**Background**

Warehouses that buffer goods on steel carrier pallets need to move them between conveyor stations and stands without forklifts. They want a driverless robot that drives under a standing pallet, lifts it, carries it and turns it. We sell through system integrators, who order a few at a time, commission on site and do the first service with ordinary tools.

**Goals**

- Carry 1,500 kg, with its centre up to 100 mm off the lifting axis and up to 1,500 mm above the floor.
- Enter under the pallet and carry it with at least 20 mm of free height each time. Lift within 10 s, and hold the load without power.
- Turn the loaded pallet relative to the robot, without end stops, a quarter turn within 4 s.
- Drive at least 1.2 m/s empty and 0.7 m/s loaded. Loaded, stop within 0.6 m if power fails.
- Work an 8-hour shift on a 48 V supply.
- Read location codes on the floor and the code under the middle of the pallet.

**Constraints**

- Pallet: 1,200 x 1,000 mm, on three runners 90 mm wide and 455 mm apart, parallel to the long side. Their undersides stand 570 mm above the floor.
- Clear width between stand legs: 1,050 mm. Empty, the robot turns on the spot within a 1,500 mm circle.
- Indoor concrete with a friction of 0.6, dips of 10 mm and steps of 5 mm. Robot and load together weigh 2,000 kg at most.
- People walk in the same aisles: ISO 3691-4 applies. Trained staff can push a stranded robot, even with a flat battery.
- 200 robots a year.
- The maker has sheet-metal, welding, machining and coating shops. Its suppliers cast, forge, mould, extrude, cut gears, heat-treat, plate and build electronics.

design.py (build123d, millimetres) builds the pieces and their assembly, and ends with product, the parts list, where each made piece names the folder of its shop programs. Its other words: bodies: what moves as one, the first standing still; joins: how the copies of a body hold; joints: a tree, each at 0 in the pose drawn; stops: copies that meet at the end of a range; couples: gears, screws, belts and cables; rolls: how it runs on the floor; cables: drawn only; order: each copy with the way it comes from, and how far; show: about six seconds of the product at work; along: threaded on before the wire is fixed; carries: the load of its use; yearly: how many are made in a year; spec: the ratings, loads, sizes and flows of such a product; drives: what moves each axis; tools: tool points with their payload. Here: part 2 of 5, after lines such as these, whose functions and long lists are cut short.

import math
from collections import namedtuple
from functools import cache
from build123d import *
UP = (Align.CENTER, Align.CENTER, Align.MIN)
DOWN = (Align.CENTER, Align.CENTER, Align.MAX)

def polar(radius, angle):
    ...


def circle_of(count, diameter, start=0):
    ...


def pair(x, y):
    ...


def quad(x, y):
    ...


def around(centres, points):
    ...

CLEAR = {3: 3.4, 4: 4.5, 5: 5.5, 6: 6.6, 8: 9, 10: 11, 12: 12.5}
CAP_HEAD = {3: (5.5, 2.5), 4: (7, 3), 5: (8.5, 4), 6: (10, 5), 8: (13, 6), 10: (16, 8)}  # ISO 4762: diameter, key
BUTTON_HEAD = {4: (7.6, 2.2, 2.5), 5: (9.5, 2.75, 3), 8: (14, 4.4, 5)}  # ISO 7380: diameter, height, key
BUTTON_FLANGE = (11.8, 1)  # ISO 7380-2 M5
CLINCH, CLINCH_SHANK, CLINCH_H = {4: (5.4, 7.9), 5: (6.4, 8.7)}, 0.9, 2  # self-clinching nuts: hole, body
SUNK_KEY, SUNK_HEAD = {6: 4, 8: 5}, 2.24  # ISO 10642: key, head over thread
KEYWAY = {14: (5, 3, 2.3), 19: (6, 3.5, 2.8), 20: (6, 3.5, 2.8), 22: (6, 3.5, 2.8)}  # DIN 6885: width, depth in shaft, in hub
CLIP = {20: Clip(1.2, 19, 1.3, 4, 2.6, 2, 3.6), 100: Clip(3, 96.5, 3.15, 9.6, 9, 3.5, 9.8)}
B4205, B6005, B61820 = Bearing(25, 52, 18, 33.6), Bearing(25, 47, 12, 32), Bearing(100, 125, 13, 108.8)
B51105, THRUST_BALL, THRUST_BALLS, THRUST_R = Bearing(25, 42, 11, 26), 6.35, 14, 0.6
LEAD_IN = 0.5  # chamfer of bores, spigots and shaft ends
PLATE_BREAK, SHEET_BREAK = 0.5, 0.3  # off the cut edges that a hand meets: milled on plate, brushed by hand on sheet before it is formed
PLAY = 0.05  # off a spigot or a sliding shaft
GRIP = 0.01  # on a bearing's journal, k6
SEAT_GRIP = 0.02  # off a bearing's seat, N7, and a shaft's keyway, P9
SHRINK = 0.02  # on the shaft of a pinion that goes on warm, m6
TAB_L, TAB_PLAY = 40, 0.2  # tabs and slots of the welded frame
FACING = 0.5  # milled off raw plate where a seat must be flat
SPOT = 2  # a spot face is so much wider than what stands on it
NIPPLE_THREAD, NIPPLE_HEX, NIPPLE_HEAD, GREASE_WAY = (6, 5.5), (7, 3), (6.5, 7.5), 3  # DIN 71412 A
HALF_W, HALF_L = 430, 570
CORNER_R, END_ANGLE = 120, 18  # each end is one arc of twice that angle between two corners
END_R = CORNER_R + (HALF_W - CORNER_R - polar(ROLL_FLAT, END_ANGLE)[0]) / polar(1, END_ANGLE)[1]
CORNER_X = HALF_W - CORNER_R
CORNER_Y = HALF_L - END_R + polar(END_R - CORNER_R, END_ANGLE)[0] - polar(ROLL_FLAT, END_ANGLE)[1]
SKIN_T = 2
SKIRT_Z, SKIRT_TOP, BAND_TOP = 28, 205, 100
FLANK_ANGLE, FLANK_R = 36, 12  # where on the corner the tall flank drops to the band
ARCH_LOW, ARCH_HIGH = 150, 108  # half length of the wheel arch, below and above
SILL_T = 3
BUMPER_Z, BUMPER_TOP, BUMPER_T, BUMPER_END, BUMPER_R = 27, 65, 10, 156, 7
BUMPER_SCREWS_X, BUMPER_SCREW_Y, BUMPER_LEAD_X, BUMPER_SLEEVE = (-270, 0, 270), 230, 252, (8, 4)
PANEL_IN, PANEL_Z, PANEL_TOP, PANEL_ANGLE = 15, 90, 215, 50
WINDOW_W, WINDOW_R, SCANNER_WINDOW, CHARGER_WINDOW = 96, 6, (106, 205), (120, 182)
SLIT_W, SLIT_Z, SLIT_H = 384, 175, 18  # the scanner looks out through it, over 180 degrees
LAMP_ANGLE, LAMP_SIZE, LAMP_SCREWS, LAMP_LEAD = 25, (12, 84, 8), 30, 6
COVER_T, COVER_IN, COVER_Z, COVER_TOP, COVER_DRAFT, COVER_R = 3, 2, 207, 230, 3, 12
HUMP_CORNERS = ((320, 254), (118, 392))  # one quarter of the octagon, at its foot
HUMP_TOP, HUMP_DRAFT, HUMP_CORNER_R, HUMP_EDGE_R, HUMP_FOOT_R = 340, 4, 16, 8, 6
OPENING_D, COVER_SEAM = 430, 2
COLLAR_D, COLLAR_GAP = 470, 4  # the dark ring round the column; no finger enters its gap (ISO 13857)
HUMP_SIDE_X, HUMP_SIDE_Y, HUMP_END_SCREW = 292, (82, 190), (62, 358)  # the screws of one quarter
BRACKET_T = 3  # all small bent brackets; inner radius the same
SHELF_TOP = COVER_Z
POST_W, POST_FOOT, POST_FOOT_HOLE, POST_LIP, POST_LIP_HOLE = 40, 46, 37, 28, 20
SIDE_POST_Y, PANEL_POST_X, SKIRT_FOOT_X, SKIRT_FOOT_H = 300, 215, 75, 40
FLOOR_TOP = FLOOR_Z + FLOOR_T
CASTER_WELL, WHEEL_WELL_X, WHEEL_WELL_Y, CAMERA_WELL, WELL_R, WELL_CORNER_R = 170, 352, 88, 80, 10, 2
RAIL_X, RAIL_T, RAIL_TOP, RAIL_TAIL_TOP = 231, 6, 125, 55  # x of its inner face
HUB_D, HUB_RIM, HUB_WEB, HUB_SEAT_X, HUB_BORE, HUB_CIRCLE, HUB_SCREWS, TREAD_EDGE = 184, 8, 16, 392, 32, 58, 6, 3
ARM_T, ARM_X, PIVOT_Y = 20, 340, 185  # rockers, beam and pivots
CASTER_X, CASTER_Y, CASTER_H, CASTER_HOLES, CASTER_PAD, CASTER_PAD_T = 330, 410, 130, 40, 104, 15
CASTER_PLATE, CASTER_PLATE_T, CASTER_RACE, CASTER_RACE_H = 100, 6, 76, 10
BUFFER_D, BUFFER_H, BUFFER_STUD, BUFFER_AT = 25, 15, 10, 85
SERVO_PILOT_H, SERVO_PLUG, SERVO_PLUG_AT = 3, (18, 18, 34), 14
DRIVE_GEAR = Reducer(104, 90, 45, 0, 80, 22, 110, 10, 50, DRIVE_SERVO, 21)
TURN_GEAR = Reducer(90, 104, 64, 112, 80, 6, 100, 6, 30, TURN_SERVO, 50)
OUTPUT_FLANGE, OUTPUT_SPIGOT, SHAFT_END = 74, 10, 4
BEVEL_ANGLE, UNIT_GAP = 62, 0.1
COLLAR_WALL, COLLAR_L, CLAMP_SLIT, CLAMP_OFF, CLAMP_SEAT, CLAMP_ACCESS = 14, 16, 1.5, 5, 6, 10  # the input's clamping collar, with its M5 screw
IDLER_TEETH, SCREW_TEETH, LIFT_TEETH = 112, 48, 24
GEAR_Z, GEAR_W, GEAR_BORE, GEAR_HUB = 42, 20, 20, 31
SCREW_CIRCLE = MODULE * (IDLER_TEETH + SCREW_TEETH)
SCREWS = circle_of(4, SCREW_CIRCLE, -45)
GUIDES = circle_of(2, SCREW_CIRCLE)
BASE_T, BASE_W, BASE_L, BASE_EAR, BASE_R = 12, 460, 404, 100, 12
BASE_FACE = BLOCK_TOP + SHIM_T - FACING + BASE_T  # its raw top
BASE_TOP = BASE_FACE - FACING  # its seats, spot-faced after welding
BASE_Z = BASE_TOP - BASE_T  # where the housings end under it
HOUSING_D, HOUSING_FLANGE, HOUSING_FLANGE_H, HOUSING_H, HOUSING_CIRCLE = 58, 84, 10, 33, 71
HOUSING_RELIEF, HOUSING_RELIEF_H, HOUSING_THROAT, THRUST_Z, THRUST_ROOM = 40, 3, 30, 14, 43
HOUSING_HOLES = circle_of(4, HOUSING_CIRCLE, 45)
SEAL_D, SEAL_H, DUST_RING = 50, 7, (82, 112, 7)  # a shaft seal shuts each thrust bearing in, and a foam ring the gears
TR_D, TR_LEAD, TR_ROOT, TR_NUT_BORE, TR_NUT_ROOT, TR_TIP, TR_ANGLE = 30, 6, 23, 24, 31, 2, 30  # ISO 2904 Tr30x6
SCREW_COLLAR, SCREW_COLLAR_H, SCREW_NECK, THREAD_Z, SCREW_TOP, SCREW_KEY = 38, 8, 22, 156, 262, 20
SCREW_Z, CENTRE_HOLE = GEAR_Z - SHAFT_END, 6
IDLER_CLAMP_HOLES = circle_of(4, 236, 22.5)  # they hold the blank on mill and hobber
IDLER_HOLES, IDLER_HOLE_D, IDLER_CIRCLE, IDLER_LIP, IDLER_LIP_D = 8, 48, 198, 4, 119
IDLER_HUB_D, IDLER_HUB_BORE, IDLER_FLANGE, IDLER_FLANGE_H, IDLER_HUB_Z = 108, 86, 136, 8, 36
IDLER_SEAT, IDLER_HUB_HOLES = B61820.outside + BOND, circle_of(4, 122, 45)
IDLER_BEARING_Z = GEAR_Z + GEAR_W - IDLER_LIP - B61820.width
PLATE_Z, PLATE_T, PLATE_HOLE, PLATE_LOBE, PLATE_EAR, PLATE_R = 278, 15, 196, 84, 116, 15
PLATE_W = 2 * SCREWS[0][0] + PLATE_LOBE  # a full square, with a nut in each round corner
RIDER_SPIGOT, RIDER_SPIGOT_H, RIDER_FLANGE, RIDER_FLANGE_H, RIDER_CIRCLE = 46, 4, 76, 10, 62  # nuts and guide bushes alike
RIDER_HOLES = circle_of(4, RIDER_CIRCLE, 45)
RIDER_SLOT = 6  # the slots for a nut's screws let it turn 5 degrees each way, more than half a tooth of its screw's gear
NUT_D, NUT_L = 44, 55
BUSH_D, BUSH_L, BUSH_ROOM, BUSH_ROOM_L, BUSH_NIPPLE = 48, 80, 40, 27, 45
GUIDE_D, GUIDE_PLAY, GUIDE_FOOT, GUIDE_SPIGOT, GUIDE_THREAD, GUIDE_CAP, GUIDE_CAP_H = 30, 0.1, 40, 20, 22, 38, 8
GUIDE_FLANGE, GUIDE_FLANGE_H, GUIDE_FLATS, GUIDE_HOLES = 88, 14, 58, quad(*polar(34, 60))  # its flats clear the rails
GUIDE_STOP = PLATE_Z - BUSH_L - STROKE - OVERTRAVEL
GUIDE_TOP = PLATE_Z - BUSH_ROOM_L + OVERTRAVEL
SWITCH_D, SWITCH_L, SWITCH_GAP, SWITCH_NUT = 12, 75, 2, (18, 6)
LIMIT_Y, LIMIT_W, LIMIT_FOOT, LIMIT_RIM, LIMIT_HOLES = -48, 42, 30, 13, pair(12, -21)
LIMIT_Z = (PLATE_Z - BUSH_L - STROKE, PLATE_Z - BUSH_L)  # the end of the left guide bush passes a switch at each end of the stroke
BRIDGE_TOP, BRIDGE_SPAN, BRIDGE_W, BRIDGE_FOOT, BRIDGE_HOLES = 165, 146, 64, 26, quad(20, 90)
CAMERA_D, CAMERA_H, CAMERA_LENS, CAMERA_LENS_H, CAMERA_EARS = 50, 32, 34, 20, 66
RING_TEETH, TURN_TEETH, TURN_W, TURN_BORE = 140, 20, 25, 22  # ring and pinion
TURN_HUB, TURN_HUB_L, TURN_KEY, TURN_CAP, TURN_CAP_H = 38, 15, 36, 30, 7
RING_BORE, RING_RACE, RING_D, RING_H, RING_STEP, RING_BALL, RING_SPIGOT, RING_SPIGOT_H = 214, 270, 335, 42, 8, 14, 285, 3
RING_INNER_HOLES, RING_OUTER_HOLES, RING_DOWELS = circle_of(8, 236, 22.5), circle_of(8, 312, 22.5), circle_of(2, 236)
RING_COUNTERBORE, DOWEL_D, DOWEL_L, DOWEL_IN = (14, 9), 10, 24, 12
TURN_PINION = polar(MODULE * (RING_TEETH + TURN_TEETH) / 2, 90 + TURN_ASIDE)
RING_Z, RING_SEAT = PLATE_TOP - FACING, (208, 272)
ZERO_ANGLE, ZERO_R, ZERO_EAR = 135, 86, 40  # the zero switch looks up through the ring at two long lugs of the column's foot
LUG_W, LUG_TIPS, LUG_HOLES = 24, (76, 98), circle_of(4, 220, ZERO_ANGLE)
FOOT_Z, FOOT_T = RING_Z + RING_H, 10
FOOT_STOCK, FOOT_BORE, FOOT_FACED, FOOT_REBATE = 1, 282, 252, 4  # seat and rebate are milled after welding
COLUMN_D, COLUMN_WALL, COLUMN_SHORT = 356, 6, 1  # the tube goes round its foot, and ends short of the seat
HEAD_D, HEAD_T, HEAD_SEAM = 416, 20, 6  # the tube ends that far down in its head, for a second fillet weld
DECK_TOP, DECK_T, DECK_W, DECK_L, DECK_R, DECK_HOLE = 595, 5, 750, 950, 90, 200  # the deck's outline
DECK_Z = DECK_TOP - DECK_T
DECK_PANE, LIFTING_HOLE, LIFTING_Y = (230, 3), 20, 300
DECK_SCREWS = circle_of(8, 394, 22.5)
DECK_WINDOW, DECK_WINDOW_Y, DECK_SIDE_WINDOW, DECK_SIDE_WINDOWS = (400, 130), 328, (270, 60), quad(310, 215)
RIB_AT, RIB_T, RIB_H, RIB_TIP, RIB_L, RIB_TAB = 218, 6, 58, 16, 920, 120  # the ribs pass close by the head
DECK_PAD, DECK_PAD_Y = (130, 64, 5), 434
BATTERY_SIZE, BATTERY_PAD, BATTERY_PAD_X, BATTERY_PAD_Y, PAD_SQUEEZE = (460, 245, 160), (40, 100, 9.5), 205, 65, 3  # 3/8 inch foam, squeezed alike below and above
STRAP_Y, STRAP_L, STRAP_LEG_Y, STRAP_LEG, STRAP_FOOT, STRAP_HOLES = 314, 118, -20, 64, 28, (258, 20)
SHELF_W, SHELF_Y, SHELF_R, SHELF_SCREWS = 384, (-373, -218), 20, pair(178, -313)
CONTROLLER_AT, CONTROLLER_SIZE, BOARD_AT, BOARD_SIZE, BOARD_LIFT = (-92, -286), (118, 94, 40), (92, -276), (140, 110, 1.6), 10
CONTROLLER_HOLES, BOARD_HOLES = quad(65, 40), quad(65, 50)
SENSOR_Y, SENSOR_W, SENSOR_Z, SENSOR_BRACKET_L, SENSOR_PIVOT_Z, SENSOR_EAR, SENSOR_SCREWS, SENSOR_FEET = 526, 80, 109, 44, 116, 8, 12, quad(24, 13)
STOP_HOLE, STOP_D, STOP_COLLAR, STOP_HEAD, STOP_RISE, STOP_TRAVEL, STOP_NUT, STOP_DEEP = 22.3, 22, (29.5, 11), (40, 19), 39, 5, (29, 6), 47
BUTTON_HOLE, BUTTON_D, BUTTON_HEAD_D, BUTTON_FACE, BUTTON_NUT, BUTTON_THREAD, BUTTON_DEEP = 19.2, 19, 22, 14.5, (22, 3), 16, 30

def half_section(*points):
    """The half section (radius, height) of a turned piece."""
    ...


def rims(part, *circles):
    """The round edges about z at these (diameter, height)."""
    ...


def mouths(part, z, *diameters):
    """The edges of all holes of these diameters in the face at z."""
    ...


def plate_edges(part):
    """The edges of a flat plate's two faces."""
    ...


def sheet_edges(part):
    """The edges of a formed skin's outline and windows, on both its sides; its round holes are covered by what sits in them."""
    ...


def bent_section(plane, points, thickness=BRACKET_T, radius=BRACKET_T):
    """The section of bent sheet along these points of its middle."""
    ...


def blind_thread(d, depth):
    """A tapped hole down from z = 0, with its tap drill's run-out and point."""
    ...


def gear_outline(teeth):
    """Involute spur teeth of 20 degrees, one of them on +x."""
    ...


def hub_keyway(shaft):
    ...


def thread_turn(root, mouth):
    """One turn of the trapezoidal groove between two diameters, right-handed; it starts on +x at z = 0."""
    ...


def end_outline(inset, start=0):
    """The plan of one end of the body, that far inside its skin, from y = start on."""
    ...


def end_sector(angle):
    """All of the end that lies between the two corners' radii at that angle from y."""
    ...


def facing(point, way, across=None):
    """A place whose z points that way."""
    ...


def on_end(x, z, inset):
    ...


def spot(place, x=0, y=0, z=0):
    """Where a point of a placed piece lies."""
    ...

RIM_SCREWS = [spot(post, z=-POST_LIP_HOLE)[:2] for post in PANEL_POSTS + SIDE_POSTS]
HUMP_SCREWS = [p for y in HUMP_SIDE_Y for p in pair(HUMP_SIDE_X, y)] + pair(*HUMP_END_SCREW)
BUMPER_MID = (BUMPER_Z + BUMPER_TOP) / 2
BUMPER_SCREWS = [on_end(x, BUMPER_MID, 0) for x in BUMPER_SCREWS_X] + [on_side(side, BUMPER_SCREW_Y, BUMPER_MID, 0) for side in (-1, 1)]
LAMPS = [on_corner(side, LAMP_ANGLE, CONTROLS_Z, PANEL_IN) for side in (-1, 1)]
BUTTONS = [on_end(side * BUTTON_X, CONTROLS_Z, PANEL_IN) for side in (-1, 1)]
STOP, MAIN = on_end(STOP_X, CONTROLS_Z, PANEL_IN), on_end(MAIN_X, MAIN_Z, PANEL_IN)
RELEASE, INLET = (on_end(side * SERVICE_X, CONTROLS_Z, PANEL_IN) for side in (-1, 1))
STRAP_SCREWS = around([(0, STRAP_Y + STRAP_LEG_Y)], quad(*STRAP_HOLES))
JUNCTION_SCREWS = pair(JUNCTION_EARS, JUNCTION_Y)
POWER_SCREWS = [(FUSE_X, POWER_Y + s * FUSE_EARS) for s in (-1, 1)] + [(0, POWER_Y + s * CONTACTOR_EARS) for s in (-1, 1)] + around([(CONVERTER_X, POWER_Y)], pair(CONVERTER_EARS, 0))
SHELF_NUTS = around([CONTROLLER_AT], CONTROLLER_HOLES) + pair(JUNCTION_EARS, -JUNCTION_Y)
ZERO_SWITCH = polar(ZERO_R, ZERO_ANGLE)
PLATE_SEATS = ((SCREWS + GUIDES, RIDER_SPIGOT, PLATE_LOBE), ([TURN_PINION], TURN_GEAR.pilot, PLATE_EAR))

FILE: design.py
@cache
def make_dust_ring():
    """It is squeezed between the floor plate and the idler's hub."""
    bore, outside, high = DUST_RING
    with BuildPart() as ring:
        Cylinder(outside / 2, high, align=UP)
        Hole(bore / 2)
    return ring.part


@cache
def make_screw_housing():
    """Takes a 6005 from below, and a greased 51105 and its seal from above; z = 0 is its seat on the base."""
    body, bore, seat = HOUSING_D - PLAY, B6005.outside - SEAT_GRIP, B6005.width - BASE_T
    with BuildPart() as housing:
        revolve(half_section((bore / 2, -BASE_T), (body / 2, -BASE_T), (body / 2, 0), (HOUSING_FLANGE / 2, 0), (HOUSING_FLANGE / 2, HOUSING_FLANGE_H),
                             (HOUSING_D / 2, HOUSING_FLANGE_H), (HOUSING_D / 2, HOUSING_H), (SEAL_D / 2, HOUSING_H),
                             (SEAL_D / 2, HOUSING_H - SEAL_H), (THRUST_ROOM / 2, HOUSING_H - SEAL_H), (THRUST_ROOM / 2, THRUST_Z),
                             (HOUSING_THROAT / 2, THRUST_Z), (HOUSING_THROAT / 2, seat + HOUSING_RELIEF_H), (HOUSING_RELIEF / 2, seat + HOUSING_RELIEF_H),
                             (HOUSING_RELIEF / 2, seat), (bore / 2, seat)), Axis.Z)
        chamfer(rims(housing, (bore, -BASE_T), (body, -BASE_T), (HOUSING_FLANGE, HOUSING_FLANGE_H), (HOUSING_D, HOUSING_H), (SEAL_D, HOUSING_H)), LEAD_IN)
        with Locations(HOUSING_HOLES):
            Hole(CLEAR[6] / 2)
    return housing.part


COLLAR_Z = BASE_TOP + THRUST_Z + B51105.width
SCREW_KEY_Z = GEAR_Z + (BASE_Z - GEAR_Z) / 2


@cache
def lift_screw_blank():
    """The screw as turned, before thread and keyway; heights are the robot's."""
    clip, seat, journal = CLIP[GEAR_BORE], (GEAR_BORE - PLAY / 2) / 2, (B6005.bore + GRIP) / 2
    slope = (TR_D - SCREW_NECK) / 2
    with BuildPart() as blank:
        revolve(half_section((0, SCREW_Z), (seat, SCREW_Z), (seat, GEAR_Z - clip.slot), (clip.groove / 2, GEAR_Z - clip.slot), (clip.groove / 2, GEAR_Z), (seat, GEAR_Z),
                             (seat, BASE_Z), (journal, BASE_Z), (journal, COLLAR_Z), (SCREW_COLLAR / 2, COLLAR_Z), (SCREW_COLLAR / 2, COLLAR_Z + SCREW_COLLAR_H),
                             (SCREW_NECK / 2, COLLAR_Z + SCREW_COLLAR_H), (SCREW_NECK / 2, THREAD_Z - 2 * slope), (TR_D / 2, THREAD_Z),
                             (TR_D / 2, SCREW_TOP - slope), (SCREW_NECK / 2, SCREW_TOP), (CENTRE_HOLE / 2, SCREW_TOP), (0, SCREW_TOP - CENTRE_HOLE / 2)), Axis.Z)
        chamfer(rims(blank, (2 * seat, SCREW_Z), (2 * journal, BASE_Z)), LEAD_IN)
    return blank.part


@cache
def make_lift_screw():
    width, depth, _ = KEYWAY[GEAR_BORE]
    with BuildPart() as screw:
        add(lift_screw_blank())
        for k in range(int(THREAD_Z / TR_LEAD) - 2, int(SCREW_TOP / TR_LEAD) + 1):
            with Locations((0, 0, k * TR_LEAD)):
                add(thread_turn(TR_ROOT, TR_D + 1), mode=Mode.SUBTRACT)
        with BuildSketch(Plane.YZ.offset(GEAR_BORE / 2 - depth)):
            with Locations((0, SCREW_KEY_Z)):
                SlotOverall(SCREW_KEY, width - SEAT_GRIP, rotation=90)
        extrude(amount=depth, mode=Mode.SUBTRACT)
    return screw.part


@cache
def lift_nut_blank():
    """z = 0 is the flange's top, under the lift plate."""
    spigot = RIDER_SPIGOT - PLAY
    with BuildPart() as blank:
        Cylinder(RIDER_FLANGE / 2, RIDER_FLANGE_H, align=DOWN)
        Cylinder(NUT_D / 2, NUT_L, align=DOWN)
        Cylinder(spigot / 2, RIDER_SPIGOT_H, align=UP)
        Hole(TR_NUT_BORE / 2)
        chamfer(rims(blank, (spigot, RIDER_SPIGOT_H), (NUT_D, -NUT_L), (RIDER_FLANGE, -RIDER_FLANGE_H)), LEAD_IN)
        chamfer(rims(blank, (TR_NUT_BORE, RIDER_SPIGOT_H), (TR_NUT_BORE, -NUT_L)), (TR_NUT_ROOT - TR_NUT_BORE + 1) / 2)
    return blank.part


NUT_PHASE = (TR_LEAD / 2 - PLATE_Z) % TR_LEAD  # the nut's groove lies half a lead from the screw's
NUT_NIPPLE_SEAT = facing((RIDER_FLANGE / 2, 0, -RIDER_FLANGE_H / 2), (1, 0, 0), (0, 0, 1))
BUSH_NIPPLE_SEAT = facing((BUSH_D / 2, 0, -BUSH_NIPPLE), (1, 0, 0), (0, 0, 1))
NIPPLE_TAP = NIPPLE_THREAD[1] + 2


@cache
def make_lift_nut():
    with BuildPart() as nut:
        add(lift_nut_blank())
        for k in range(-int(NUT_L / TR_LEAD) - 2, 2):
            with Locations((0, 0, NUT_PHASE + k * TR_LEAD)):
                add(thread_turn(TR_NUT_ROOT, TR_NUT_BORE - 1), mode=Mode.SUBTRACT)
        with Locations(RIDER_HOLES):
            Hole(6 / 2)
        with Locations(NUT_NIPPLE_SEAT):
            add(blind_thread(NIPPLE_THREAD[0], NIPPLE_TAP), mode=Mode.SUBTRACT)
            Cylinder(GREASE_WAY / 2, RIDER_FLANGE / 2, align=DOWN, mode=Mode.SUBTRACT)
    return nut.part


def keyed_gear(teeth, width, bore, hub=0, hub_d=GEAR_HUB):
    """A spur gear on z = 0, with a hub above it."""
    with BuildPart() as gear:
        extrude(gear_outline(teeth), width, dir=(0, 0, 1))
        if hub:
            Cylinder(hub_d / 2, width + hub, align=UP)
        Hole(bore / 2)
        chamfer(rims(gear, (bore, 0), (bore, width + hub)), LEAD_IN)
        extrude(hub_keyway(bore), width + hub, mode=Mode.SUBTRACT)
    return gear.part


@cache
def make_screw_gear():
    return keyed_gear(SCREW_TEETH, GEAR_W, GEAR_BORE, BASE_Z - GEAR_Z - GEAR_W)


@cache
def make_lift_pinion():
    return keyed_gear(LIFT_TEETH, GEAR_W, GEAR_BORE)


@cache
def make_turn_pinion():
    """Its hub points down. It is shrunk on, and the fit carries 200 N m before its key bears."""
    return keyed_gear(TURN_TEETH, TURN_W, TURN_BORE, TURN_HUB_L, TURN_HUB)


@cache
def make_idler_gear():
    """It hangs by its lip on a 61820 bearing."""
    with BuildPart() as gear:
        extrude(gear_outline(IDLER_TEETH), GEAR_W, dir=(0, 0, 1))
        Hole(IDLER_LIP_D / 2)
        Cylinder(IDLER_SEAT / 2, GEAR_W - IDLER_LIP, align=UP, mode=Mode.SUBTRACT)
        chamfer(rims(gear, (IDLER_SEAT, 0)), LEAD_IN)
        with PolarLocations(IDLER_CIRCLE / 2, IDLER_HOLES):
            Hole(IDLER_HOLE_D / 2)
        with Locations(IDLER_CLAMP_HOLES):
            Hole(CLEAR[8] / 2)
    return gear.part


@cache
def make_idler_hub():
    """Hollow for the floor camera; z = 0 is its seat on the base."""
    clip, body, journal = CLIP[B61820.bore], (IDLER_HUB_D - PLAY) / 2, (B61820.bore + GRIP) / 2
    end, low = IDLER_HUB_Z - BASE_TOP, IDLER_BEARING_Z - BASE_TOP
    with BuildPart() as hub:
        revolve(half_section((IDLER_HUB_BORE / 2, end), (journal, end), (journal, low - clip.slot), (clip.groove / 2, low - clip.slot), (clip.groove / 2, low), (journal, low),
                             (journal, low + B61820.width), (body, low + B61820.width), (body, 0), (IDLER_FLANGE / 2, 0), (IDLER_FLANGE / 2, IDLER_FLANGE_H),
                             (IDLER_HUB_BORE / 2, IDLER_FLANGE_H)), Axis.Z)
        chamfer(rims(hub, (2 * journal, end), (2 * body, low + B61820.width), (IDLER_HUB_BORE, end)), LEAD_IN)
        with Locations(IDLER_HUB_HOLES):
            Hole(CLEAR[6] / 2)
    return hub.part


@cache
def make_guide_post():
    """Its flange stays shut to 700 N m, against 250 at most, and its foot is the lift's lower hard stop; z = 0 is its seat on the base."""
    spigot, stem, top = GUIDE_SPIGOT - PLAY, GUIDE_D - GUIDE_PLAY, GUIDE_TOP - BASE_TOP
    with BuildPart() as post:
        with BuildSketch():
            Circle(GUIDE_FLANGE / 2)
            Rectangle(GUIDE_FLATS, GUIDE_FLANGE, mode=Mode.INTERSECT)
        extrude(amount=GUIDE_FLANGE_H)
        Cylinder(spigot / 2, BASE_T - 1, align=DOWN)
        Cylinder(GUIDE_FOOT / 2, GUIDE_STOP - BASE_TOP, align=UP)
        Cylinder(stem / 2, top, align=UP)
        chamfer(rims(post, (spigot, 1 - BASE_T), (stem, top), (GUIDE_FOOT, GUIDE_STOP - BASE_TOP)), LEAD_IN)
        with Locations(GUIDE_HOLES):
            Hole(CLEAR[8] / 2)
        with Locations((0, 0, top)):
            add(blind_thread(8, GUIDE_THREAD), mode=Mode.SUBTRACT)
    return post.part


def end_cap(d, height):
    """A disc under a countersunk M8 screw."""
    with BuildPart() as cap:
        Cylinder(d / 2, height, align=UP)
        chamfer(rims(cap, (d, height)), LEAD_IN)
        with Locations((0, 0, height)):
            CounterSinkHole(CLEAR[8] / 2, SUNK_HEAD * 8 / 2, counter_sink_angle=90)
    return cap.part


@cache
def make_guide_cap():
    """On top of a post it is the lift's upper hard stop."""
    return end_cap(GUIDE_CAP, GUIDE_CAP_H)


@cache
def make_pinion_cap():
    """It holds the turn pinion against its shaft's shoulder."""
    return end_cap(TURN_CAP, TURN_CAP_H)


@cache
def make_guide_bush():
    spigot = RIDER_SPIGOT - PLAY
    with BuildPart() as bush:
        Cylinder(RIDER_FLANGE / 2, RIDER_FLANGE_H, align=DOWN)
        Cylinder(BUSH_D / 2, BUSH_L, align=DOWN)
        Cylinder(spigot / 2, RIDER_SPIGOT_H, align=UP)
        with Locations((0, 0, RIDER_SPIGOT_H)):
            CounterBoreHole(GUIDE_D / 2, BUSH_ROOM / 2, RIDER_SPIGOT_H + BUSH_ROOM_L)
        chamfer(rims(bush, (spigot, RIDER_SPIGOT_H), (BUSH_D, -BUSH_L), (GUIDE_D, -BUSH_L), (RIDER_FLANGE, -RIDER_FLANGE_H)), LEAD_IN)
        with Locations(RIDER_HOLES):
            Hole(6 / 2)
        with Locations(BUSH_NIPPLE_SEAT):
            Cylinder(NIPPLE_THREAD[0] / 2, BUSH_D / 2, align=DOWN, mode=Mode.SUBTRACT)
    return bush.part


@cache
def make_lift_plate():
    """Its raw underside lies on z = 0."""
    with BuildPart() as plate:
        with BuildSketch() as flat:
            RectangleRounded(PLATE_W, PLATE_W, PLATE_LOBE / 2)
            SlotCenterToCenter(SCREW_CIRCLE, PLATE_LOBE)
            with Locations(TURN_PINION):
                Circle(PLATE_EAR / 2)
            on_square = flat.vertices().filter_by(lambda v: math.isclose(max(abs(v.X), abs(v.Y)), PLATE_W / 2))
            fillet(on_square.filter_by(lambda v: min(abs(v.X), abs(v.Y)) < PLATE_EAR), PLATE_R)  # the roots of the guides' lobes and the reducer's ear
            Circle(PLATE_HOLE / 2, mode=Mode.SUBTRACT)
            SlotCenterPoint(polar(PLATE_HOLE / 2, ZERO_ANGLE), ZERO_SWITCH, ZERO_EAR)
            with Locations(SCREWS):
                with PolarLocations(RIDER_CIRCLE / 2, len(RIDER_HOLES), 45):
                    SlotCenterToCenter(RIDER_SLOT, CLEAR[6], rotation=90, mode=Mode.SUBTRACT)
        extrude(amount=PLATE_T)
        with BuildSketch(Plane.XY.offset(PLATE_T)):  # the slewing ring's seat
            Circle(RING_SEAT[1] / 2)
            Circle(RING_SEAT[0] / 2, mode=Mode.SUBTRACT)
        extrude(amount=-FACING, mode=Mode.SUBTRACT)
        for points, bore, flange in PLATE_SEATS:
            with Locations(points):
                Hole(bore / 2)
                Cylinder((flange + SPOT) / 2, FACING, align=UP, mode=Mode.SUBTRACT)
        with Locations(around(GUIDES, RIDER_HOLES)):
            Hole(CLEAR[6] / 2)
        with Locations(around([TURN_PINION], circle_of(4, TURN_GEAR.circle, 45))):
            Hole(CLEAR[TURN_GEAR.screw] / 2)
        chamfer(mouths(plate, FACING, RIDER_SPIGOT, TURN_GEAR.pilot), LEAD_IN)
        with Locations(RING_INNER_HOLES):
            Hole(8 / 2)
        with Locations(RING_DOWELS):
            Hole(DOWEL_D / 2)
        with Locations(ZERO_SWITCH):
            Hole(CLEAR[SWITCH_D] / 2)
    return plate.part


@cache
def make_limit_bracket():
    """Its back lies on y = 0, toward the left guide."""
    mid = BRACKET_T / 2
    with BuildPart() as bracket:
        extrude(bent_section(Plane.YZ, [(-LIMIT_FOOT, mid), (-mid, mid), (-mid, LIMIT_Z[1] + LIMIT_RIM - BASE_FACE)]), LIMIT_W / 2, both=True)
        with Locations(LIMIT_HOLES):
            Hole(CLEAR[5] / 2)
        with Locations([facing((0, 0, z - BASE_FACE), (0, 1, 0)) for z in LIMIT_Z]):
            Hole(CLEAR[SWITCH_D] / 2)
    return bracket.part


@cache
def make_camera_bridge():
    """It spans the idler's hub, with one camera under it and one on top."""
    mid, leg = BRACKET_T / 2, (BRIDGE_SPAN + BRACKET_T) / 2
    half = [(leg, BRIDGE_TOP - BASE_FACE - mid), (leg, mid), (leg + BRIDGE_FOOT, mid)]
    with BuildPart() as bridge:
        extrude(bent_section(Plane.YZ, [(-y, z) for y, z in reversed(half)] + half), BRIDGE_W / 2, both=True)
        with Locations(BRIDGE_HOLES):
            Hole(CLEAR[5] / 2)
        with Locations(circle_of(4, CAMERA_EARS, 45)):
            Hole(3 / 2)
    return bridge.part


# ================================================================ pedestal and deck
@cache
def make_column_foot():
    """z = 0 is its seat on the slewing ring. Its four lugs hold it on the mill, and the two long ones are the zero switch's flags."""
    with BuildPart() as foot:
        with BuildSketch(Plane.XY.offset(-FOOT_STOCK)):
            Circle(COLUMN_D / 2 - COLUMN_WALL - TAB_PLAY)
            Circle(FOOT_BORE / 2, mode=Mode.SUBTRACT)
            for k, lug_tip in enumerate(2 * LUG_TIPS):
                angle, end = ZERO_ANGLE + 90 * k, lug_tip + LUG_W / 2
                SlotCenterPoint(polar((end + FOOT_BORE / 2) / 2, angle), polar(end, angle), LUG_W)
        extrude(amount=FOOT_T)
        for outside, height in ((COLUMN_D, 0), (RING_SPIGOT + 2 * PLAY, FOOT_REBATE)):
            with BuildSketch(Plane.XY.offset(height)):
                Circle(outside / 2)
                Circle(FOOT_FACED / 2, mode=Mode.SUBTRACT)
            extrude(amount=-FOOT_T, mode=Mode.SUBTRACT)
        with Locations(RING_OUTER_HOLES + LUG_HOLES):
            Hole(CLEAR[8] / 2)
    return foot.part


COLUMN_H = DECK_Z - HEAD_SEAM - FOOT_Z - COLUMN_SHORT


@cache
def make_column():
    """Nothing stands out from it where it passes the collar."""
    with BuildPart() as column:
        Cylinder(COLUMN_D / 2, COLUMN_H, align=UP)
        Hole(COLUMN_D / 2 - COLUMN_WALL)
    return column.part


@cache
def make_column_head():
    """A stiff ring, so that the deck's load doesn't bend the tube's wall at the weld."""
    with BuildPart() as head:
        Cylinder(HEAD_D / 2, HEAD_T, align=UP)
        Hole(COLUMN_D / 2 + TAB_PLAY)
        with Locations(DECK_SCREWS):
            Hole(8 / 2)
    return head.part


@cache
def make_column_collar():
    """One half of it lies on each cover, and shuts the opening at every height of the lift."""
    with BuildPart() as collar:
        with BuildSketch():
            Circle(COLLAR_D / 2)
            Circle(COLUMN_D / 2 + COLLAR_GAP, mode=Mode.SUBTRACT)
            split(bisect_by=Plane.XZ.offset(-COVER_SEAM / 2), keep=Keep.BOTTOM)
        extrude(amount=COVER_T, dir=(0, 0, 1))
    return collar.part


@cache
def make_deck_pane():
    """It keeps splinters out of the column."""
    with BuildPart() as pane:
        Cylinder(DECK_PANE[0] / 2, DECK_PANE[1], align=UP)
    return pane.part


@cache
def make_deck():
    """It is the top flange of its four ribs, which carry the load in to the column."""
    with BuildPart() as deck:
        with BuildSketch():
            RectangleRounded(DECK_W, DECK_L, DECK_R)
            Circle(DECK_HOLE / 2, mode=Mode.SUBTRACT)  # the pallet camera looks up through it
            with Locations((0, -DECK_WINDOW_Y), (0, DECK_WINDOW_Y)):
                SlotOverall(*DECK_WINDOW, mode=Mode.SUBTRACT)
            with Locations(DECK_SIDE_WINDOWS):
                SlotOverall(*DECK_SIDE_WINDOW, rotation=90, mode=Mode.SUBTRACT)
            with Locations(quad(RIB_AT, RIB_TAB)):
                Rectangle(RIB_T + TAB_PLAY, TAB_L + TAB_PLAY, mode=Mode.SUBTRACT)
            with Locations(quad(RIB_TAB, RIB_AT)):
                Rectangle(TAB_L + TAB_PLAY, RIB_T + TAB_PLAY, mode=Mode.SUBTRACT)
        extrude(amount=DECK_T)
        chamfer(plate_edges(deck), PLATE_BREAK)
        with Locations(DECK_SCREWS):
            Hole(CLEAR[8] / 2)
    return deck.part


@cache
def make_long_rib():
    """It hangs from y = 0; its two holes take the shackles by which the empty robot is hoisted."""
    half = [(RIB_AT + RIB_TIP, -RIB_H), (RIB_L / 2, -RIB_TIP), (RIB_L / 2, 0)]
    with BuildPart() as rib:
        with BuildSketch() as flat:
            Polygon(*half, *[(-x, y) for x, y in reversed(half)], align=None)
            fillet(flat.vertices().filter_by(lambda v: v.Y < 0), WELL_R)
            with Locations(pair(LIFTING_Y, -LIFTING_HOLE)):
                Circle(LIFTING_HOLE / 2, mode=Mode.SUBTRACT)
            with Locations(pair(RIB_TAB, 0)):
                Rectangle(TAB_L, 2 * (DECK_T - 1))
        extrude(amount=RIB_T / 2, both=True)
        chamfer([e for e in plate_edges(rib) if e.center().Y < -1], PLATE_BREAK)  # the welded edge stays square
    return rib.part


@cache
def make_cross_rib():
    with BuildPart() as rib:
        with BuildSketch():
            Rectangle(2 * RIB_AT - RIB_T, RIB_H - RIB_TIP, align=(Align.CENTER, Align.MAX))
            with Locations(pair(RIB_TAB, 0)):
                Rectangle(TAB_L, 2 * (DECK_T - 1))
        extrude(amount=RIB_T / 2, both=True)
    return rib.part


@cache
def make_deck_pad():
    with BuildPart() as pad:
        with BuildSketch():
            RectangleRounded(*DECK_PAD[:2], 2 * WELL_R)
        extrude(amount=DECK_PAD[2])
    return pad.part


# ================================================================ carriers of the electrics
@cache
def make_front_shelf():
    """Its top lies on z = 0; x and y are the robot's."""
    with BuildPart() as shelf:
        with BuildSketch():
            with Locations((0, sum(SHELF_Y) / 2)):
                RectangleRounded(SHELF_W, SHELF_Y[1] - SHELF_Y[0], SHELF_R)
        extrude(amount=-BRACKET_T)
        with Locations(SHELF_SCREWS):
            Hole(CLEAR[4] / 2)
        with Locations(pair(HUMP_END_SCREW[0], -HUMP_END_SCREW[1])):
            Hole(CLINCH[5][0] / 2)
        with Locations(SHELF_NUTS):
            Hole(CLINCH[4][0] / 2)
        with Locations(around([BOARD_AT], BOARD_HOLES)):
            Hole(3 / 2)
    return shelf.part


@cache
def make_battery_strap():
    """It holds the battery down and carries fuse, contactor and converter; its middle is the origin."""
    mid, top = BRACKET_T / 2, SHELF_TOP - FLOOR_TOP
    leg = RAIL_X + RAIL_T + 1 + mid
    half = [(leg, top - mid), (leg, mid), (leg + STRAP_FOOT, mid)]
    shelf = leg - 4 * BRACKET_T
    with BuildPart() as strap:
        extrude(bent_section(Plane.XZ.offset(-STRAP_LEG_Y), [(-x, z) for x, z in reversed(half)] + half), STRAP_LEG / 2, both=True)
        with BuildSketch(Plane.XY.offset(top)):
            RectangleRounded(2 * shelf, STRAP_L, BRACKET_T)
        extrude(amount=-BRACKET_T)
        with Locations(around([(0, -STRAP_Y)], STRAP_SCREWS)):
            Hole(CLEAR[5] / 2)
        with Locations(around([(0, -STRAP_Y)], pair(*HUMP_END_SCREW))):
            Hole(CLINCH[5][0] / 2)
        with Locations(around([(0, -STRAP_Y)], JUNCTION_SCREWS + POWER_SCREWS)):
            Hole(CLINCH[4][0] / 2)
    return strap.part


@cache
def make_battery_pad():
    with BuildPart() as pad:
        with BuildSketch():
            RectangleRounded(*BATTERY_PAD[:2], WELL_R / 2)
        extrude(amount=BATTERY_PAD[2])
    return pad.part

@cache
def make_sensor_bracket():
    """A fork for the scanner or the charging contacts: one screw a side is the pivot, the other clamps the tilt in a slot."""
    mid, ear, pivot = BRACKET_T / 2, (SENSOR_W + BRACKET_T) / 2, SENSOR_PIVOT_Z - FLOOR_TOP
    with BuildPart() as bracket:
        extrude(bent_section(Plane.XZ, [(-ear, pivot + SENSOR_EAR), (-ear, mid), (ear, mid), (ear, pivot + SENSOR_EAR)]), SENSOR_BRACKET_L / 2, both=True)
        with Locations(SENSOR_FEET):
            Hole(CLEAR[5] / 2)
        with BuildSketch(Plane.YZ):
            with Locations((SENSOR_SCREWS, pivot)):
                Circle(CLEAR[5] / 2)
            with Locations((-SENSOR_SCREWS, pivot)):
                SlotCenterToCenter(BRACKET_T, CLEAR[5], rotation=90)
        extrude(amount=SENSOR_W, both=True, mode=Mode.SUBTRACT)
    return bracket.part


@cache
def make_safety_board():
    with BuildPart() as board:
        Box(*BOARD_SIZE, align=UP)
        with Locations(BOARD_HOLES):
            Hole(3.2 / 2)
    return board.part


# ================================================================ shell: skirt, panels and cover are drawn at the rear end, at the robot's heights
@cache
def skirt_blank():
    """Two tall flanks, and the low band that joins them round the end."""
    with BuildPart() as skirt:
        with BuildSketch(Plane.XY.offset(SKIRT_Z)):
            add(end_outline(0))
            add(end_outline(SKIN_T), mode=Mode.SUBTRACT)
        extrude(amount=SKIRT_TOP - SKIRT_Z)
        with BuildSketch(Plane.YZ):  # the wheel arch
            Polygon((-1, SKIRT_Z), (ARCH_LOW, SKIRT_Z), (ARCH_HIGH, SKIRT_TOP), (-1, SKIRT_TOP), align=None)
        extrude(amount=HALF_W + 1, both=True, mode=Mode.SUBTRACT)
        extrude(Pos(0, 0, BAND_TOP) * end_sector(FLANK_ANGLE), SKIRT_TOP, dir=(0, 0, 1), mode=Mode.SUBTRACT)
        across = skirt.edges().filter_by(lambda e: abs(e.length - SKIN_T) < 0.01 and e.center().Z > BUMPER_TOP)
        drop = Vector(CORNER_X, CORNER_Y) + polar(CORNER_R - SKIN_T / 2, 90 - FLANK_ANGLE)
        fillet([e for e in across if abs(e.center().Y - drop.Y) < 0.01], FLANK_R)
        with Locations(BUMPER_SCREWS):
            Hole(CLEAR[4] / 2, 2 * SKIN_T)
        with Locations(on_end(BUMPER_LEAD_X, BUMPER_MID, 0)):
            Hole(BUMPER_SLEEVE[0] / 2 + 1, 2 * SKIN_T)
    return skirt.part


@cache
def make_skirt():
    with BuildPart() as skirt:
        add(skirt_blank())
        chamfer(sheet_edges(skirt), SHEET_BREAK)
    return skirt.part


@cache
def make_sill():
    """The ledge between the band's top and the end panel."""
    with BuildPart() as sill:
        with BuildSketch():
            add(end_outline(SKIN_T))
            add(end_outline(PANEL_IN - LEAD_IN), mode=Mode.SUBTRACT)
            add(end_sector(PANEL_ANGLE), mode=Mode.INTERSECT)
        extrude(amount=-SILL_T)
    return sill.part


@cache
def make_shell_post():
    mid, top = BRACKET_T / 2, SHELF_TOP - FLOOR_TOP
    with BuildPart() as post:
        extrude(bent_section(Plane.YZ, [(mid, -POST_FOOT), (mid, -mid), (top - mid, -mid), (top - mid, -POST_LIP)]), POST_W / 2, both=True)
        with Locations(facing((0, 0, -POST_FOOT_HOLE), (0, -1, 0))):
            Hole(CLEAR[5] / 2, BRACKET_T)
        with Locations(facing((0, top, -POST_LIP_HOLE), (0, 1, 0))):
            Hole(CLINCH[5][0] / 2, BRACKET_T)
    return post.part


@cache
def make_skirt_foot():
    mid = BRACKET_T / 2
    with BuildPart() as foot:
        extrude(bent_section(Plane.YZ, [(mid, -POST_FOOT), (mid, -mid), (SKIRT_FOOT_H, -mid)]), POST_W / 2, both=True)
        with Locations(facing((0, 0, -POST_FOOT_HOLE), (0, -1, 0))):
            Hole(CLEAR[5] / 2, BRACKET_T)
    return foot.part


def panel_blank(window):
    """What both ends share: a window between these heights, and the holes of stop button, push buttons and lamps."""
    with BuildPart() as panel:
        with BuildSketch(Plane.XY.offset(PANEL_Z)):
            add(end_outline(PANEL_IN))
            add(end_outline(PANEL_IN + SKIN_T), mode=Mode.SUBTRACT)
            add(end_sector(PANEL_ANGLE), mode=Mode.INTERSECT)
        extrude(amount=PANEL_TOP - PANEL_Z)
        with BuildSketch(Plane(on_end(0, sum(window) / 2, 0))):
            RectangleRounded(WINDOW_W, window[1] - window[0], WINDOW_R)
        extrude(amount=-2 * PANEL_IN, mode=Mode.SUBTRACT)
        with Locations(STOP):
            Hole(STOP_HOLE / 2, 2 * SKIN_T)
        with Locations(BUTTONS):
            Hole(BUTTON_HOLE / 2, 2 * SKIN_T)
        with Locations(LAMPS):
            Hole(LAMP_LEAD / 2, 2 * SKIN_T)
            with Locations((0, -LAMP_SCREWS), (0, LAMP_SCREWS)):
                Hole(CLEAR[4] / 2, 2 * SKIN_T)
    return panel.part


@cache
def end_panel_blank():
    """The front: the scanner stands out through its window, and the slit frees its view to both sides."""
    with BuildPart() as panel:
        add(panel_blank(SCANNER_WINDOW))
        with BuildSketch(Plane.XY.offset(SLIT_Z)):
            Polygon((0, HALF_L - END_R), *[spot(on_end(s * SLIT_W / 2, 0, PANEL_IN), z=2 * PANEL_IN)[:2] for s in (1, -1)], align=None)
        extrude(amount=SLIT_H / 2, both=True, mode=Mode.SUBTRACT)
    return panel.part


@cache
def make_end_panel():
    with BuildPart() as panel:
        add(end_panel_blank())
        chamfer(sheet_edges(panel), SHEET_BREAK)
    return panel.part


@cache
def rear_panel_blank():
    # with the charging contacts, the main switch, the brake release key and the 24 V inlet
    with BuildPart() as panel:
        add(panel_blank(CHARGER_WINDOW))
        with Locations(MAIN):
            Hole(STOP_HOLE / 2, 2 * SKIN_T)
        with Locations(RELEASE, INLET):
            Hole(BUTTON_HOLE / 2, 2 * SKIN_T)
    return panel.part


@cache
def make_rear_panel():
    with BuildPart() as panel:
        add(rear_panel_blank())
        chamfer(sheet_edges(panel), SHEET_BREAK)
    return panel.part


@cache
def cover_body(wall, low=COVER_Z):
    """Both covers as one solid down to that height, that far inside their outer face: a low lid with the octagonal hump."""
    lean = lambda z: (z - COVER_Z) * math.tan(math.radians(COVER_DRAFT))
    top = COVER_TOP - wall
    with BuildPart() as body:
        for z in (low, top):
            with BuildSketch(Plane.XY.offset(z)):
                add(end_outline(COVER_IN + wall + lean(z)))
                mirror(about=Plane.XZ)
        loft(ruled=True)
        fillet(body.edges().group_by(Axis.Z)[-1], COVER_R - wall)
        with BuildSketch(Plane.XY.offset(top)) as hump:
            quarter = list(HUMP_CORNERS)
            half = quarter + [(-x, y) for x, y in reversed(quarter)]
            Polygon(*half, *[(-x, -y) for x, y in half], align=None)
            if wall:
                offset(amount=-wall * (1 - math.tan(math.radians(HUMP_DRAFT))), kind=Kind.INTERSECTION)
            fillet(hump.vertices(), HUMP_CORNER_R + HUMP_EDGE_R - wall)
        extrude(amount=HUMP_TOP - COVER_TOP, taper=HUMP_DRAFT)
        fillet(body.edges().group_by(Axis.Z)[-1], HUMP_EDGE_R - wall)
        fillet(body.faces().filter_by(Plane.XY).sort_by(Axis.Z)[1].inner_wires()[0].edges(), HUMP_FOOT_R + wall)
    return body.part


@cache
def make_top_cover():
    with BuildPart() as cover:
        add(cover_body(0))
        add(cover_body(COVER_T, COVER_Z - 1), mode=Mode.SUBTRACT)
        split(bisect_by=Plane.XZ.offset(-COVER_SEAM / 2), keep=Keep.BOTTOM)
        with Locations((0, 0, HUMP_TOP)):
            Hole(OPENING_D / 2)
            with Locations(HUMP_SCREWS + RIM_SCREWS):
                Hole(CLEAR[6] / 2)
    return cover.part


# ================================================================ bought: fasteners and bearings
def with_socket(blank, top, key):
    with BuildPart() as screw:
        add(blank)
        with BuildSketch(Plane.XY.offset(top)):
            RegularPolygon(key / 2, 6, major_radius=False)
        extrude(amount=-0.55 * key, mode=Mode.SUBTRACT)
    return screw.part


@cache
def make_cap_screw(d, length):
    head, key = CAP_HEAD[d]
    with BuildPart() as blank:
        Cylinder(head / 2, d, align=UP)
        Cylinder(d / 2, length, align=DOWN)
        chamfer(rims(blank, (head, d), (d, -length)), 0.1 * d)
    return with_socket(blank.part, d, key)


@cache
def make_button_screw(d, length):
    head, high, key = BUTTON_HEAD[d]
    with BuildPart() as blank:
        with BuildSketch(Plane.XZ):
            with BuildLine():
                Polyline((0.7 * key, high), (0, high), (0, -length), (0.4 * d, -length), (d / 2, 0.1 * d - length), (d / 2, 0), (head / 2, 0), (head / 2, 0.15 * high))
                RadiusArc((0.7 * key, high), (head / 2, 0.15 * high), 0.6 * head)
            make_face()
        revolve(axis=Axis.Z)
    return with_socket(blank.part, high, key)


@cache
def make_flanged_screw(d, length):
    with BuildPart() as screw:
        add(make_button_screw(d, length))
        Cylinder(BUTTON_FLANGE[0] / 2, BUTTON_FLANGE[1], align=UP)
    return screw.part


@cache
def make_clinch_nut(d):
    shank, body = CLINCH[d]
    with BuildPart() as nut:
        Cylinder(body / 2, CLINCH_H, align=UP)
        Cylinder(shank / 2, CLINCH_SHANK, align=DOWN)
        Hole(d / 2)
    return nut.part


@cache
def make_sunk_screw(d, length):
    head = SUNK_HEAD * d / 2
    with BuildPart() as blank:
        revolve(half_section((0, 0), (head, 0), (d / 2, d / 2 - head), (d / 2, 0.1 * d - length), (0.4 * d, -length), (0, -length)), Axis.Z)
    return with_socket(blank.part, 0, SUNK_KEY[d])


@cache
def make_ring(bore, outside, width):
    """A washer, or one ring of a sealed bearing."""
    with BuildPart() as ring:
        Cylinder(outside / 2, width, align=UP)
        Hole(bore / 2)
        chamfer(rims(ring, *[(d, z) for d in (bore, outside) for z in (0, width)]), min(0.4, width / 10))
    return ring.part


def make_inner_ring(bearing):
    return make_ring(bearing.bore, bearing.ring, bearing.width)


def make_outer_ring(bearing):
    return make_ring(bearing.ring + UNIT_GAP, bearing.outside, bearing.width)


THRUST_TRACK = (B51105.bore + B51105.outside) / 4


@cache
def make_thrust_washer(bore, outside):
    with BuildPart() as washer:
        Cylinder(outside / 2, (B51105.width - 0.55 * THRUST_BALL) / 2, align=UP)
        Hole(bore / 2)
        fillet(washer.edges().filter_by(GeomType.CIRCLE).group_by(Axis.Z)[0], THRUST_R)
        with Locations((0, 0, B51105.width / 2 + 0.02 * THRUST_BALL - 0.02)):  # the balls' groove
            Torus(THRUST_TRACK, 0.52 * THRUST_BALL, mode=Mode.SUBTRACT)
    return washer.part


@cache
def make_thrust_balls():
    with BuildPart() as balls:
        Cylinder(THRUST_TRACK + 0.58 * THRUST_BALL, 0.35 * THRUST_BALL)  # the cage
        Hole(THRUST_TRACK - 0.58 * THRUST_BALL)
        with PolarLocations(THRUST_TRACK, THRUST_BALLS):
            Sphere(THRUST_BALL / 2)
    return balls.part


@cache
def make_circlip(shaft):
    clip = CLIP[shaft]
    inner, across = clip.groove / 2, clip.gap / 2 + clip.hole
    with BuildPart() as ring:
        with BuildSketch():
            with Locations((0, 0.2 * clip.band)):
                Circle(inner + 0.8 * clip.band)  # it thins toward its lugs
            with Locations(pair(across, -0.6 * inner)):
                Rectangle(2 * clip.hole, inner + clip.lug, align=(Align.CENTER, Align.MAX))
            Circle(inner + clip.lug + 0.01, mode=Mode.INTERSECT)
            Circle(inner, mode=Mode.SUBTRACT)
            Rectangle(clip.gap, inner + 2 * clip.lug, align=(Align.CENTER, Align.MAX), mode=Mode.SUBTRACT)
            with Locations(pair(across, -math.sqrt((inner + clip.lug - clip.hole) ** 2 - across**2))):
                Circle(clip.hole / 2, mode=Mode.SUBTRACT)
        extrude(amount=clip.t)
    return ring.part


@cache
def make_key(shaft, length):
    width = KEYWAY[shaft][0]
    with BuildPart() as key:
        with BuildSketch():
            SlotOverall(length, width)
        extrude(amount=width)
    return key.part


def key_seat(shaft, z):
    """The floor of a keyway on the +x side of a shaft."""
    return facing((shaft / 2 - KEYWAY[shaft][1], 0, z), (1, 0, 0), (0, 0, 1))


@cache
def make_dowel():
    with BuildPart() as dowel:
        Cylinder(DOWEL_D / 2, DOWEL_L, align=UP)
        chamfer(dowel.edges().filter_by(GeomType.CIRCLE), 0.1 * DOWEL_D)
    return dowel.part


@cache
def make_nut(d, flats, height):
    with BuildPart() as nut:
        with BuildSketch():
            RegularPolygon(flats / 2, 6, major_radius=False)
            Circle(d / 2, mode=Mode.SUBTRACT)
        extrude(amount=height)
    return nut.part


STANDOFF = {3: (5.5, 6, 7), 5: (10, 6, 10)}  # across flats, stud, depth of thread


@cache
def make_standoff(d, length):
    flats, stud, depth = STANDOFF[d]
    with BuildPart() as standoff:
        with BuildSketch():
            RegularPolygon(flats / 2, 6, major_radius=False, rotation=30)
        extrude(amount=length)
        Cylinder(d / 2, stud, align=DOWN)
        chamfer(rims(standoff, (d, -stud)), 0.1 * d)
        with Locations((0, 0, length)):
            Hole(d / 2, depth)
    return standoff.part


@cache
def make_buffer():
    with BuildPart() as buffer:
        Cylinder(BUFFER_D / 2, BUFFER_H, align=UP)
        Cylinder(6 / 2, BUFFER_STUD, align=DOWN)
        chamfer(rims(buffer, (6, -BUFFER_STUD)), LEAD_IN)
    return buffer.part


@cache
def make_grease_nipple():
    (d, deep), (flats, body), (head, high) = NIPPLE_THREAD, NIPPLE_HEX, NIPPLE_HEAD
    with BuildPart() as nipple:
        Cylinder(d / 2, deep, align=DOWN)
        chamfer(rims(nipple, (d, -deep)), LEAD_IN)
        with BuildSketch():
            RegularPolygon(flats / 2, 6, major_radius=False, rotation=30)
        extrude(amount=body)
        revolve(half_section(*[(r * head, body + z * high) for r, z in ((0, 0), (0.46, 0), (0.38, 0.2), (0.38, 0.4), (0.5, 0.5), (0.5, 0.65), (0.25, 1), (0, 1))]), Axis.Z)
    return nipple.part


@cache
def make_shaft_seal():
    """Its closed side lies on z = 0, and its lip runs on a screw's collar."""
    outside, lip = SEAL_D / 2, SCREW_COLLAR / 2
    with BuildPart() as seal:
        revolve(half_section((outside, 0), (outside, -SEAL_H), (outside - 2, -SEAL_H), (outside - 2, -2), (lip + 2, -2), (lip + 2, 1 - SEAL_H), (lip + 1, 1 - SEAL_H),
                             (lip, 2 - SEAL_H), (lip + 1, -2), (lip + 1, 0)), Axis.Z)
    return seal.part


# ================================================================ bought: servos, reducers, casters, slewing ring
def servo_plug_ends(servo):
    """Where the power and brake lead, and the encoder lead, leave a servo; both run toward its rear."""
    y = (servo.frame + SERVO_PLUG[1]) / 2
    return (SERVO_PLUG_AT, y, -0.7 * servo.length), (-SERVO_PLUG_AT, y, -servo.length)


def rotor_profile(servo, gap):
    """Shaft, magnet drum, brake disc and encoder disc."""
    shaft, long = servo.shaft / 2 + gap, servo.length
    points = [(0, servo.reach), (shaft, servo.reach)]
    for radius, start, end in ((0.27, 0.14, 0.58), (0.36, 0.72, 0.75), (0.22, 0.9, 0.92)):
        r, a, b = radius * servo.frame + 5 * gap, -start * long + 5 * gap, -end * long - 5 * gap
        points += [(shaft, a), (r, a), (r, b), (shaft, b)]
    return half_section(*points[:-1], (0, points[-1][1]))


@cache
def make_servo_case(servo):
    """Its flange lies on z = 0, its body below."""
    holes, relief = circle_of(4, servo.circle, 45), CAP_HEAD[servo.screw][0] + 4
    with BuildPart() as case:
        with BuildSketch():
            RectangleRounded(servo.frame, servo.frame, servo.screw)
        extrude(amount=-servo.length)
        with BuildSketch(Plane.XY.offset(-servo.flange)):  # the corners are fluted for the screws
            with Locations([(x + math.copysign(relief / 2, x), y + math.copysign(relief / 2, y)) for x, y in holes]):
                RectangleRounded(2 * relief, 2 * relief, relief / 2)
        extrude(amount=-servo.length, mode=Mode.SUBTRACT)
        for joint in (0.64, 0.84):  # stator, brake and encoder cap meet here
            with BuildSketch(Plane.XY.offset(-joint * servo.length)):
                Rectangle(servo.frame + 2, servo.frame + 2)
                Rectangle(servo.frame - 2, servo.frame - 2, mode=Mode.SUBTRACT)
            extrude(amount=1.5, mode=Mode.SUBTRACT)
        Cylinder((servo.pilot - PLAY) / 2, SERVO_PILOT_H, align=UP)
        chamfer(rims(case, (servo.pilot - PLAY, SERVO_PILOT_H)), LEAD_IN)
        with Locations(servo_plug_ends(servo)):
            Box(SERVO_PLUG[0], SERVO_PLUG[1] + 2, SERVO_PLUG[2], align=UP)
        with Locations(holes):
            Hole(CLEAR[servo.screw] / 2, servo.flange)
        revolve(rotor_profile(servo, UNIT_GAP), Axis.Z, mode=Mode.SUBTRACT)
    return case.part


@cache
def make_servo_rotor(servo):
    with BuildPart() as rotor:
        revolve(rotor_profile(servo, 0), Axis.Z)
        chamfer(rims(rotor, (servo.shaft, servo.reach)), LEAD_IN)
        with Locations(key_seat(servo.shaft, 0.6 * servo.reach)):
            add(make_key(servo.shaft, 0.6 * servo.reach))
    return rotor.part


def input_face(gear):
    """The face of a reducer that takes the servo, with z pointing in."""
    return facing((gear.box / 2 + gear.servo.reach, 0, -gear.drop), (-1, 0, 0), (0, 1, 0))


COLLAR_Z0 = SERVO_PILOT_H + 2


def clamp_seat(servo):
    """Where the head of the clamping screw bears on a reducer's input."""
    return facing((-servo.shaft / 2 - CLAMP_OFF, CLAMP_SEAT, COLLAR_Z0 + COLLAR_L / 2), (0, 1, 0))


def clamp_thread(servo):
    return 5, clamp_seat(servo) * Pos(0, 0, -CLAMP_SEAT - CLAMP_SLIT / 2), COLLAR_WALL


def reducer_threads(gear):
    """Its tapped holes, each as thread size, mouth and depth."""
    servo = gear.servo
    return [(gear.screw, Pos(x, y, 0), 2 * gear.screw) for x, y in circle_of(4, gear.circle, 45)] + \
           [(servo.screw, input_face(gear) * Pos(x, y, 0) * Rot(180, 0, 0), 2.5 * servo.screw) for x, y in circle_of(4, servo.circle, 45)]


@cache
def make_reducer_case(gear):
    """A right-angle planetary reducer: it mounts on z = 0, its output points to +z and its servo lies on +x."""
    servo, high = gear.servo, 2 * (gear.depth - gear.drop)
    with BuildPart() as case:
        with Locations((0, 0, -gear.drop)):
            Box(gear.box, gear.box, high)
        chamfer(case.edges().filter_by(Axis.Z).group_by(Axis.X)[0], gear.box / 16)
        if gear.neck:
            with BuildSketch():
                Circle(gear.neck / 2)
                Rectangle(gear.box, gear.box, mode=Mode.INTERSECT)
            extrude(amount=high - gear.depth)
        Cylinder((gear.pilot - PLAY) / 2, gear.pilot_h, align=UP)
        chamfer(rims(case, (gear.pilot - PLAY, gear.pilot_h)), LEAD_IN)
        with BuildSketch(Plane(input_face(gear))):
            RectangleRounded(servo.frame, servo.frame, servo.screw)
        extrude(amount=servo.reach)
        with Locations((0, 0, -gear.drop)):  # the bevel stage's room
            Cylinder(0.4 * gear.box, 0.5 * gear.box, mode=Mode.SUBTRACT)
            Cylinder(gear.journal / 2 + UNIT_GAP, gear.drop + gear.pilot_h, align=UP, mode=Mode.SUBTRACT)
        with Locations(input_face(gear)):
            Cylinder(servo.pilot / 2, SERVO_PILOT_H + 1, align=UP, mode=Mode.SUBTRACT)
            Cylinder(0.9 * servo.shaft + UNIT_GAP, servo.reach + gear.box / 4, align=UP, mode=Mode.SUBTRACT)
            Cylinder(servo.shaft / 2 + COLLAR_WALL + 1, COLLAR_Z0 + COLLAR_L + UNIT_GAP, align=UP, mode=Mode.SUBTRACT)
            with Locations([Rot(0, 0, turn) * clamp_seat(servo) for turn in (-90, 90)]):  # a key reaches the collar's screw from either side
                Cylinder(CLAMP_ACCESS / 2, servo.frame / 2, align=UP, mode=Mode.SUBTRACT)
        for d, mouth, depth in reducer_threads(gear):
            with Locations(mouth):
                Hole(d / 2, depth)
    return case.part


@cache
def make_reducer_input(gear):
    """The keyed, slit clamping hub and the bevel pinion, on the servo's axis."""
    servo, apex = gear.servo, gear.box / 2 + gear.servo.reach
    hub, collar, start = 0.9 * servo.shaft, servo.shaft / 2 + COLLAR_WALL, COLLAR_Z0
    (heel_z, heel_r), (toe_z, toe_r) = (polar(share * gear.box, 88 - BEVEL_ANGLE) for share in (0.38, 0.24))
    with BuildPart() as hub_and_pinion:
        revolve(half_section((servo.shaft / 2, start), (collar, start), (collar, start + COLLAR_L), (hub, start + COLLAR_L), (hub, servo.reach + 2), (hub / 2, servo.reach + 2),
                             (hub / 2, apex - heel_z), (heel_r, apex - heel_z), (toe_r, apex - toe_z), (0, apex - toe_z), (0, servo.reach + 1), (servo.shaft / 2, servo.reach + 1)), Axis.Z)
        extrude(hub_keyway(servo.shaft), servo.reach + 1, mode=Mode.SUBTRACT)
        Box(collar, CLAMP_SLIT, servo.reach, align=(Align.MAX, Align.CENTER, Align.MIN), mode=Mode.SUBTRACT)
        with Locations(clamp_seat(servo)):
            Cylinder(CLAMP_ACCESS / 2, collar, align=UP, mode=Mode.SUBTRACT)
            Hole(CLEAR[5] / 2, CLAMP_SEAT)
            Cylinder(5 / 2, 2 * collar, align=DOWN, mode=Mode.SUBTRACT)
    return hub_and_pinion.part


def output_profile(gear, *outside):
    """The bevel wheel and the journal of a reducer's output, and what stands outside the case."""
    (heel_z, heel_r), (toe_z, toe_r) = (polar(share * gear.box, BEVEL_ANGLE) for share in (0.38, 0.24))
    back = 0.24 * gear.box - gear.drop
    return half_section((0, toe_z - gear.drop), (toe_r, toe_z - gear.drop), (heel_r, heel_z - gear.drop), (heel_r, back), (gear.journal / 2, back), *outside)


FLANGE_Z = HUB_SEAT_X - ARM_X + ARM_T / 2
OUTPUT_THREADS = [(8, Pos(x, y, FLANGE_Z), 18) for x, y in circle_of(HUB_SCREWS, HUB_CIRCLE, 30)] + [(6, Pos(0, 0, FLANGE_Z + OUTPUT_SPIGOT), 18)]


@cache
def make_flange_output():
    gear, spigot = DRIVE_GEAR, HUB_BORE - PLAY
    start, end = gear.pilot_h + LEAD_IN, FLANGE_Z + OUTPUT_SPIGOT
    with BuildPart() as output:
        revolve(output_profile(gear, (gear.journal / 2, start), (OUTPUT_FLANGE / 2, start), (OUTPUT_FLANGE / 2, FLANGE_Z), (spigot / 2, FLANGE_Z), (spigot / 2, end), (0, end)), Axis.Z)
        chamfer(rims(output, (spigot, end), (OUTPUT_FLANGE, FLANGE_Z)), LEAD_IN)
        for d, mouth, depth in OUTPUT_THREADS:
            with Locations(mouth):
                Hole(d / 2, depth)
    return output.part


@cache
def make_shaft_output(gear, shaft, shoulder, width):
    """A keyed output shaft for a pinion of that width, with a circlip groove."""
    clip, seat, face = CLIP[shaft], (shaft - PLAY / 2) / 2, shoulder + width
    with BuildPart() as output:
        revolve(output_profile(gear, (gear.journal / 2, shoulder), (seat, shoulder), (seat, face), (clip.groove / 2, face), (clip.groove / 2, face + clip.slot),
                               (seat, face + clip.slot), (seat, face + SHAFT_END), (0, face + SHAFT_END)), Axis.Z)
        chamfer(rims(output, (2 * seat, face + SHAFT_END)), LEAD_IN)
        with Locations(key_seat(shaft, shoulder + width / 2)):
            add(make_key(shaft, width - 2))
    return output.part


TURN_PINION_TOP = RING_Z + RING_STEP + TURN_W
TURN_SHAFT_END = TURN_PINION_TOP - PLATE_Z - 1  # it ends short of the pinion's face, so that the cap bears on the pinion
TURN_THREAD = (8, Pos(0, 0, TURN_SHAFT_END), GUIDE_THREAD)


@cache
def make_turn_output():
    """A keyed output shaft with a tapped end, DIN 332 DS."""
    gear, seat, (d, mouth, depth) = TURN_GEAR, (TURN_BORE + SHRINK) / 2, TURN_THREAD
    shoulder = TURN_PINION_TOP - PLATE_Z - TURN_W - TURN_HUB_L
    with BuildPart() as output:
        revolve(output_profile(gear, (gear.journal / 2, shoulder), (seat, shoulder), (seat, TURN_SHAFT_END), (0, TURN_SHAFT_END)), Axis.Z)
        chamfer(rims(output, (2 * seat, TURN_SHAFT_END)), LEAD_IN)
        with Locations(key_seat(TURN_BORE, (shoulder + TURN_SHAFT_END) / 2)):
            add(make_key(TURN_BORE, TURN_KEY))
        with Locations(mouth):
            Hole(d / 2, depth)
    return output.part


RACE_Z = CASTER_H - CASTER_PLATE_T - CASTER_RACE_H


@cache
def make_caster_plate():
    """The plate and the fork of a caster stand on the floor, about its swivel axis."""
    with BuildPart() as plate:
        with BuildSketch(Plane.XY.offset(CASTER_H)):
            RectangleRounded(CASTER_PLATE, CASTER_PLATE, WELL_R)
            with Locations(quad(CASTER_HOLES, CASTER_HOLES)):
                Circle(CLEAR[8] / 2, mode=Mode.SUBTRACT)
        extrude(amount=-CASTER_PLATE_T)
        with Locations((0, 0, RACE_Z)):
            Cylinder(CASTER_RACE / 2, CASTER_RACE_H, align=UP)
        revolve(kingpin(UNIT_GAP), Axis.Z, mode=Mode.SUBTRACT)
    return plate.part
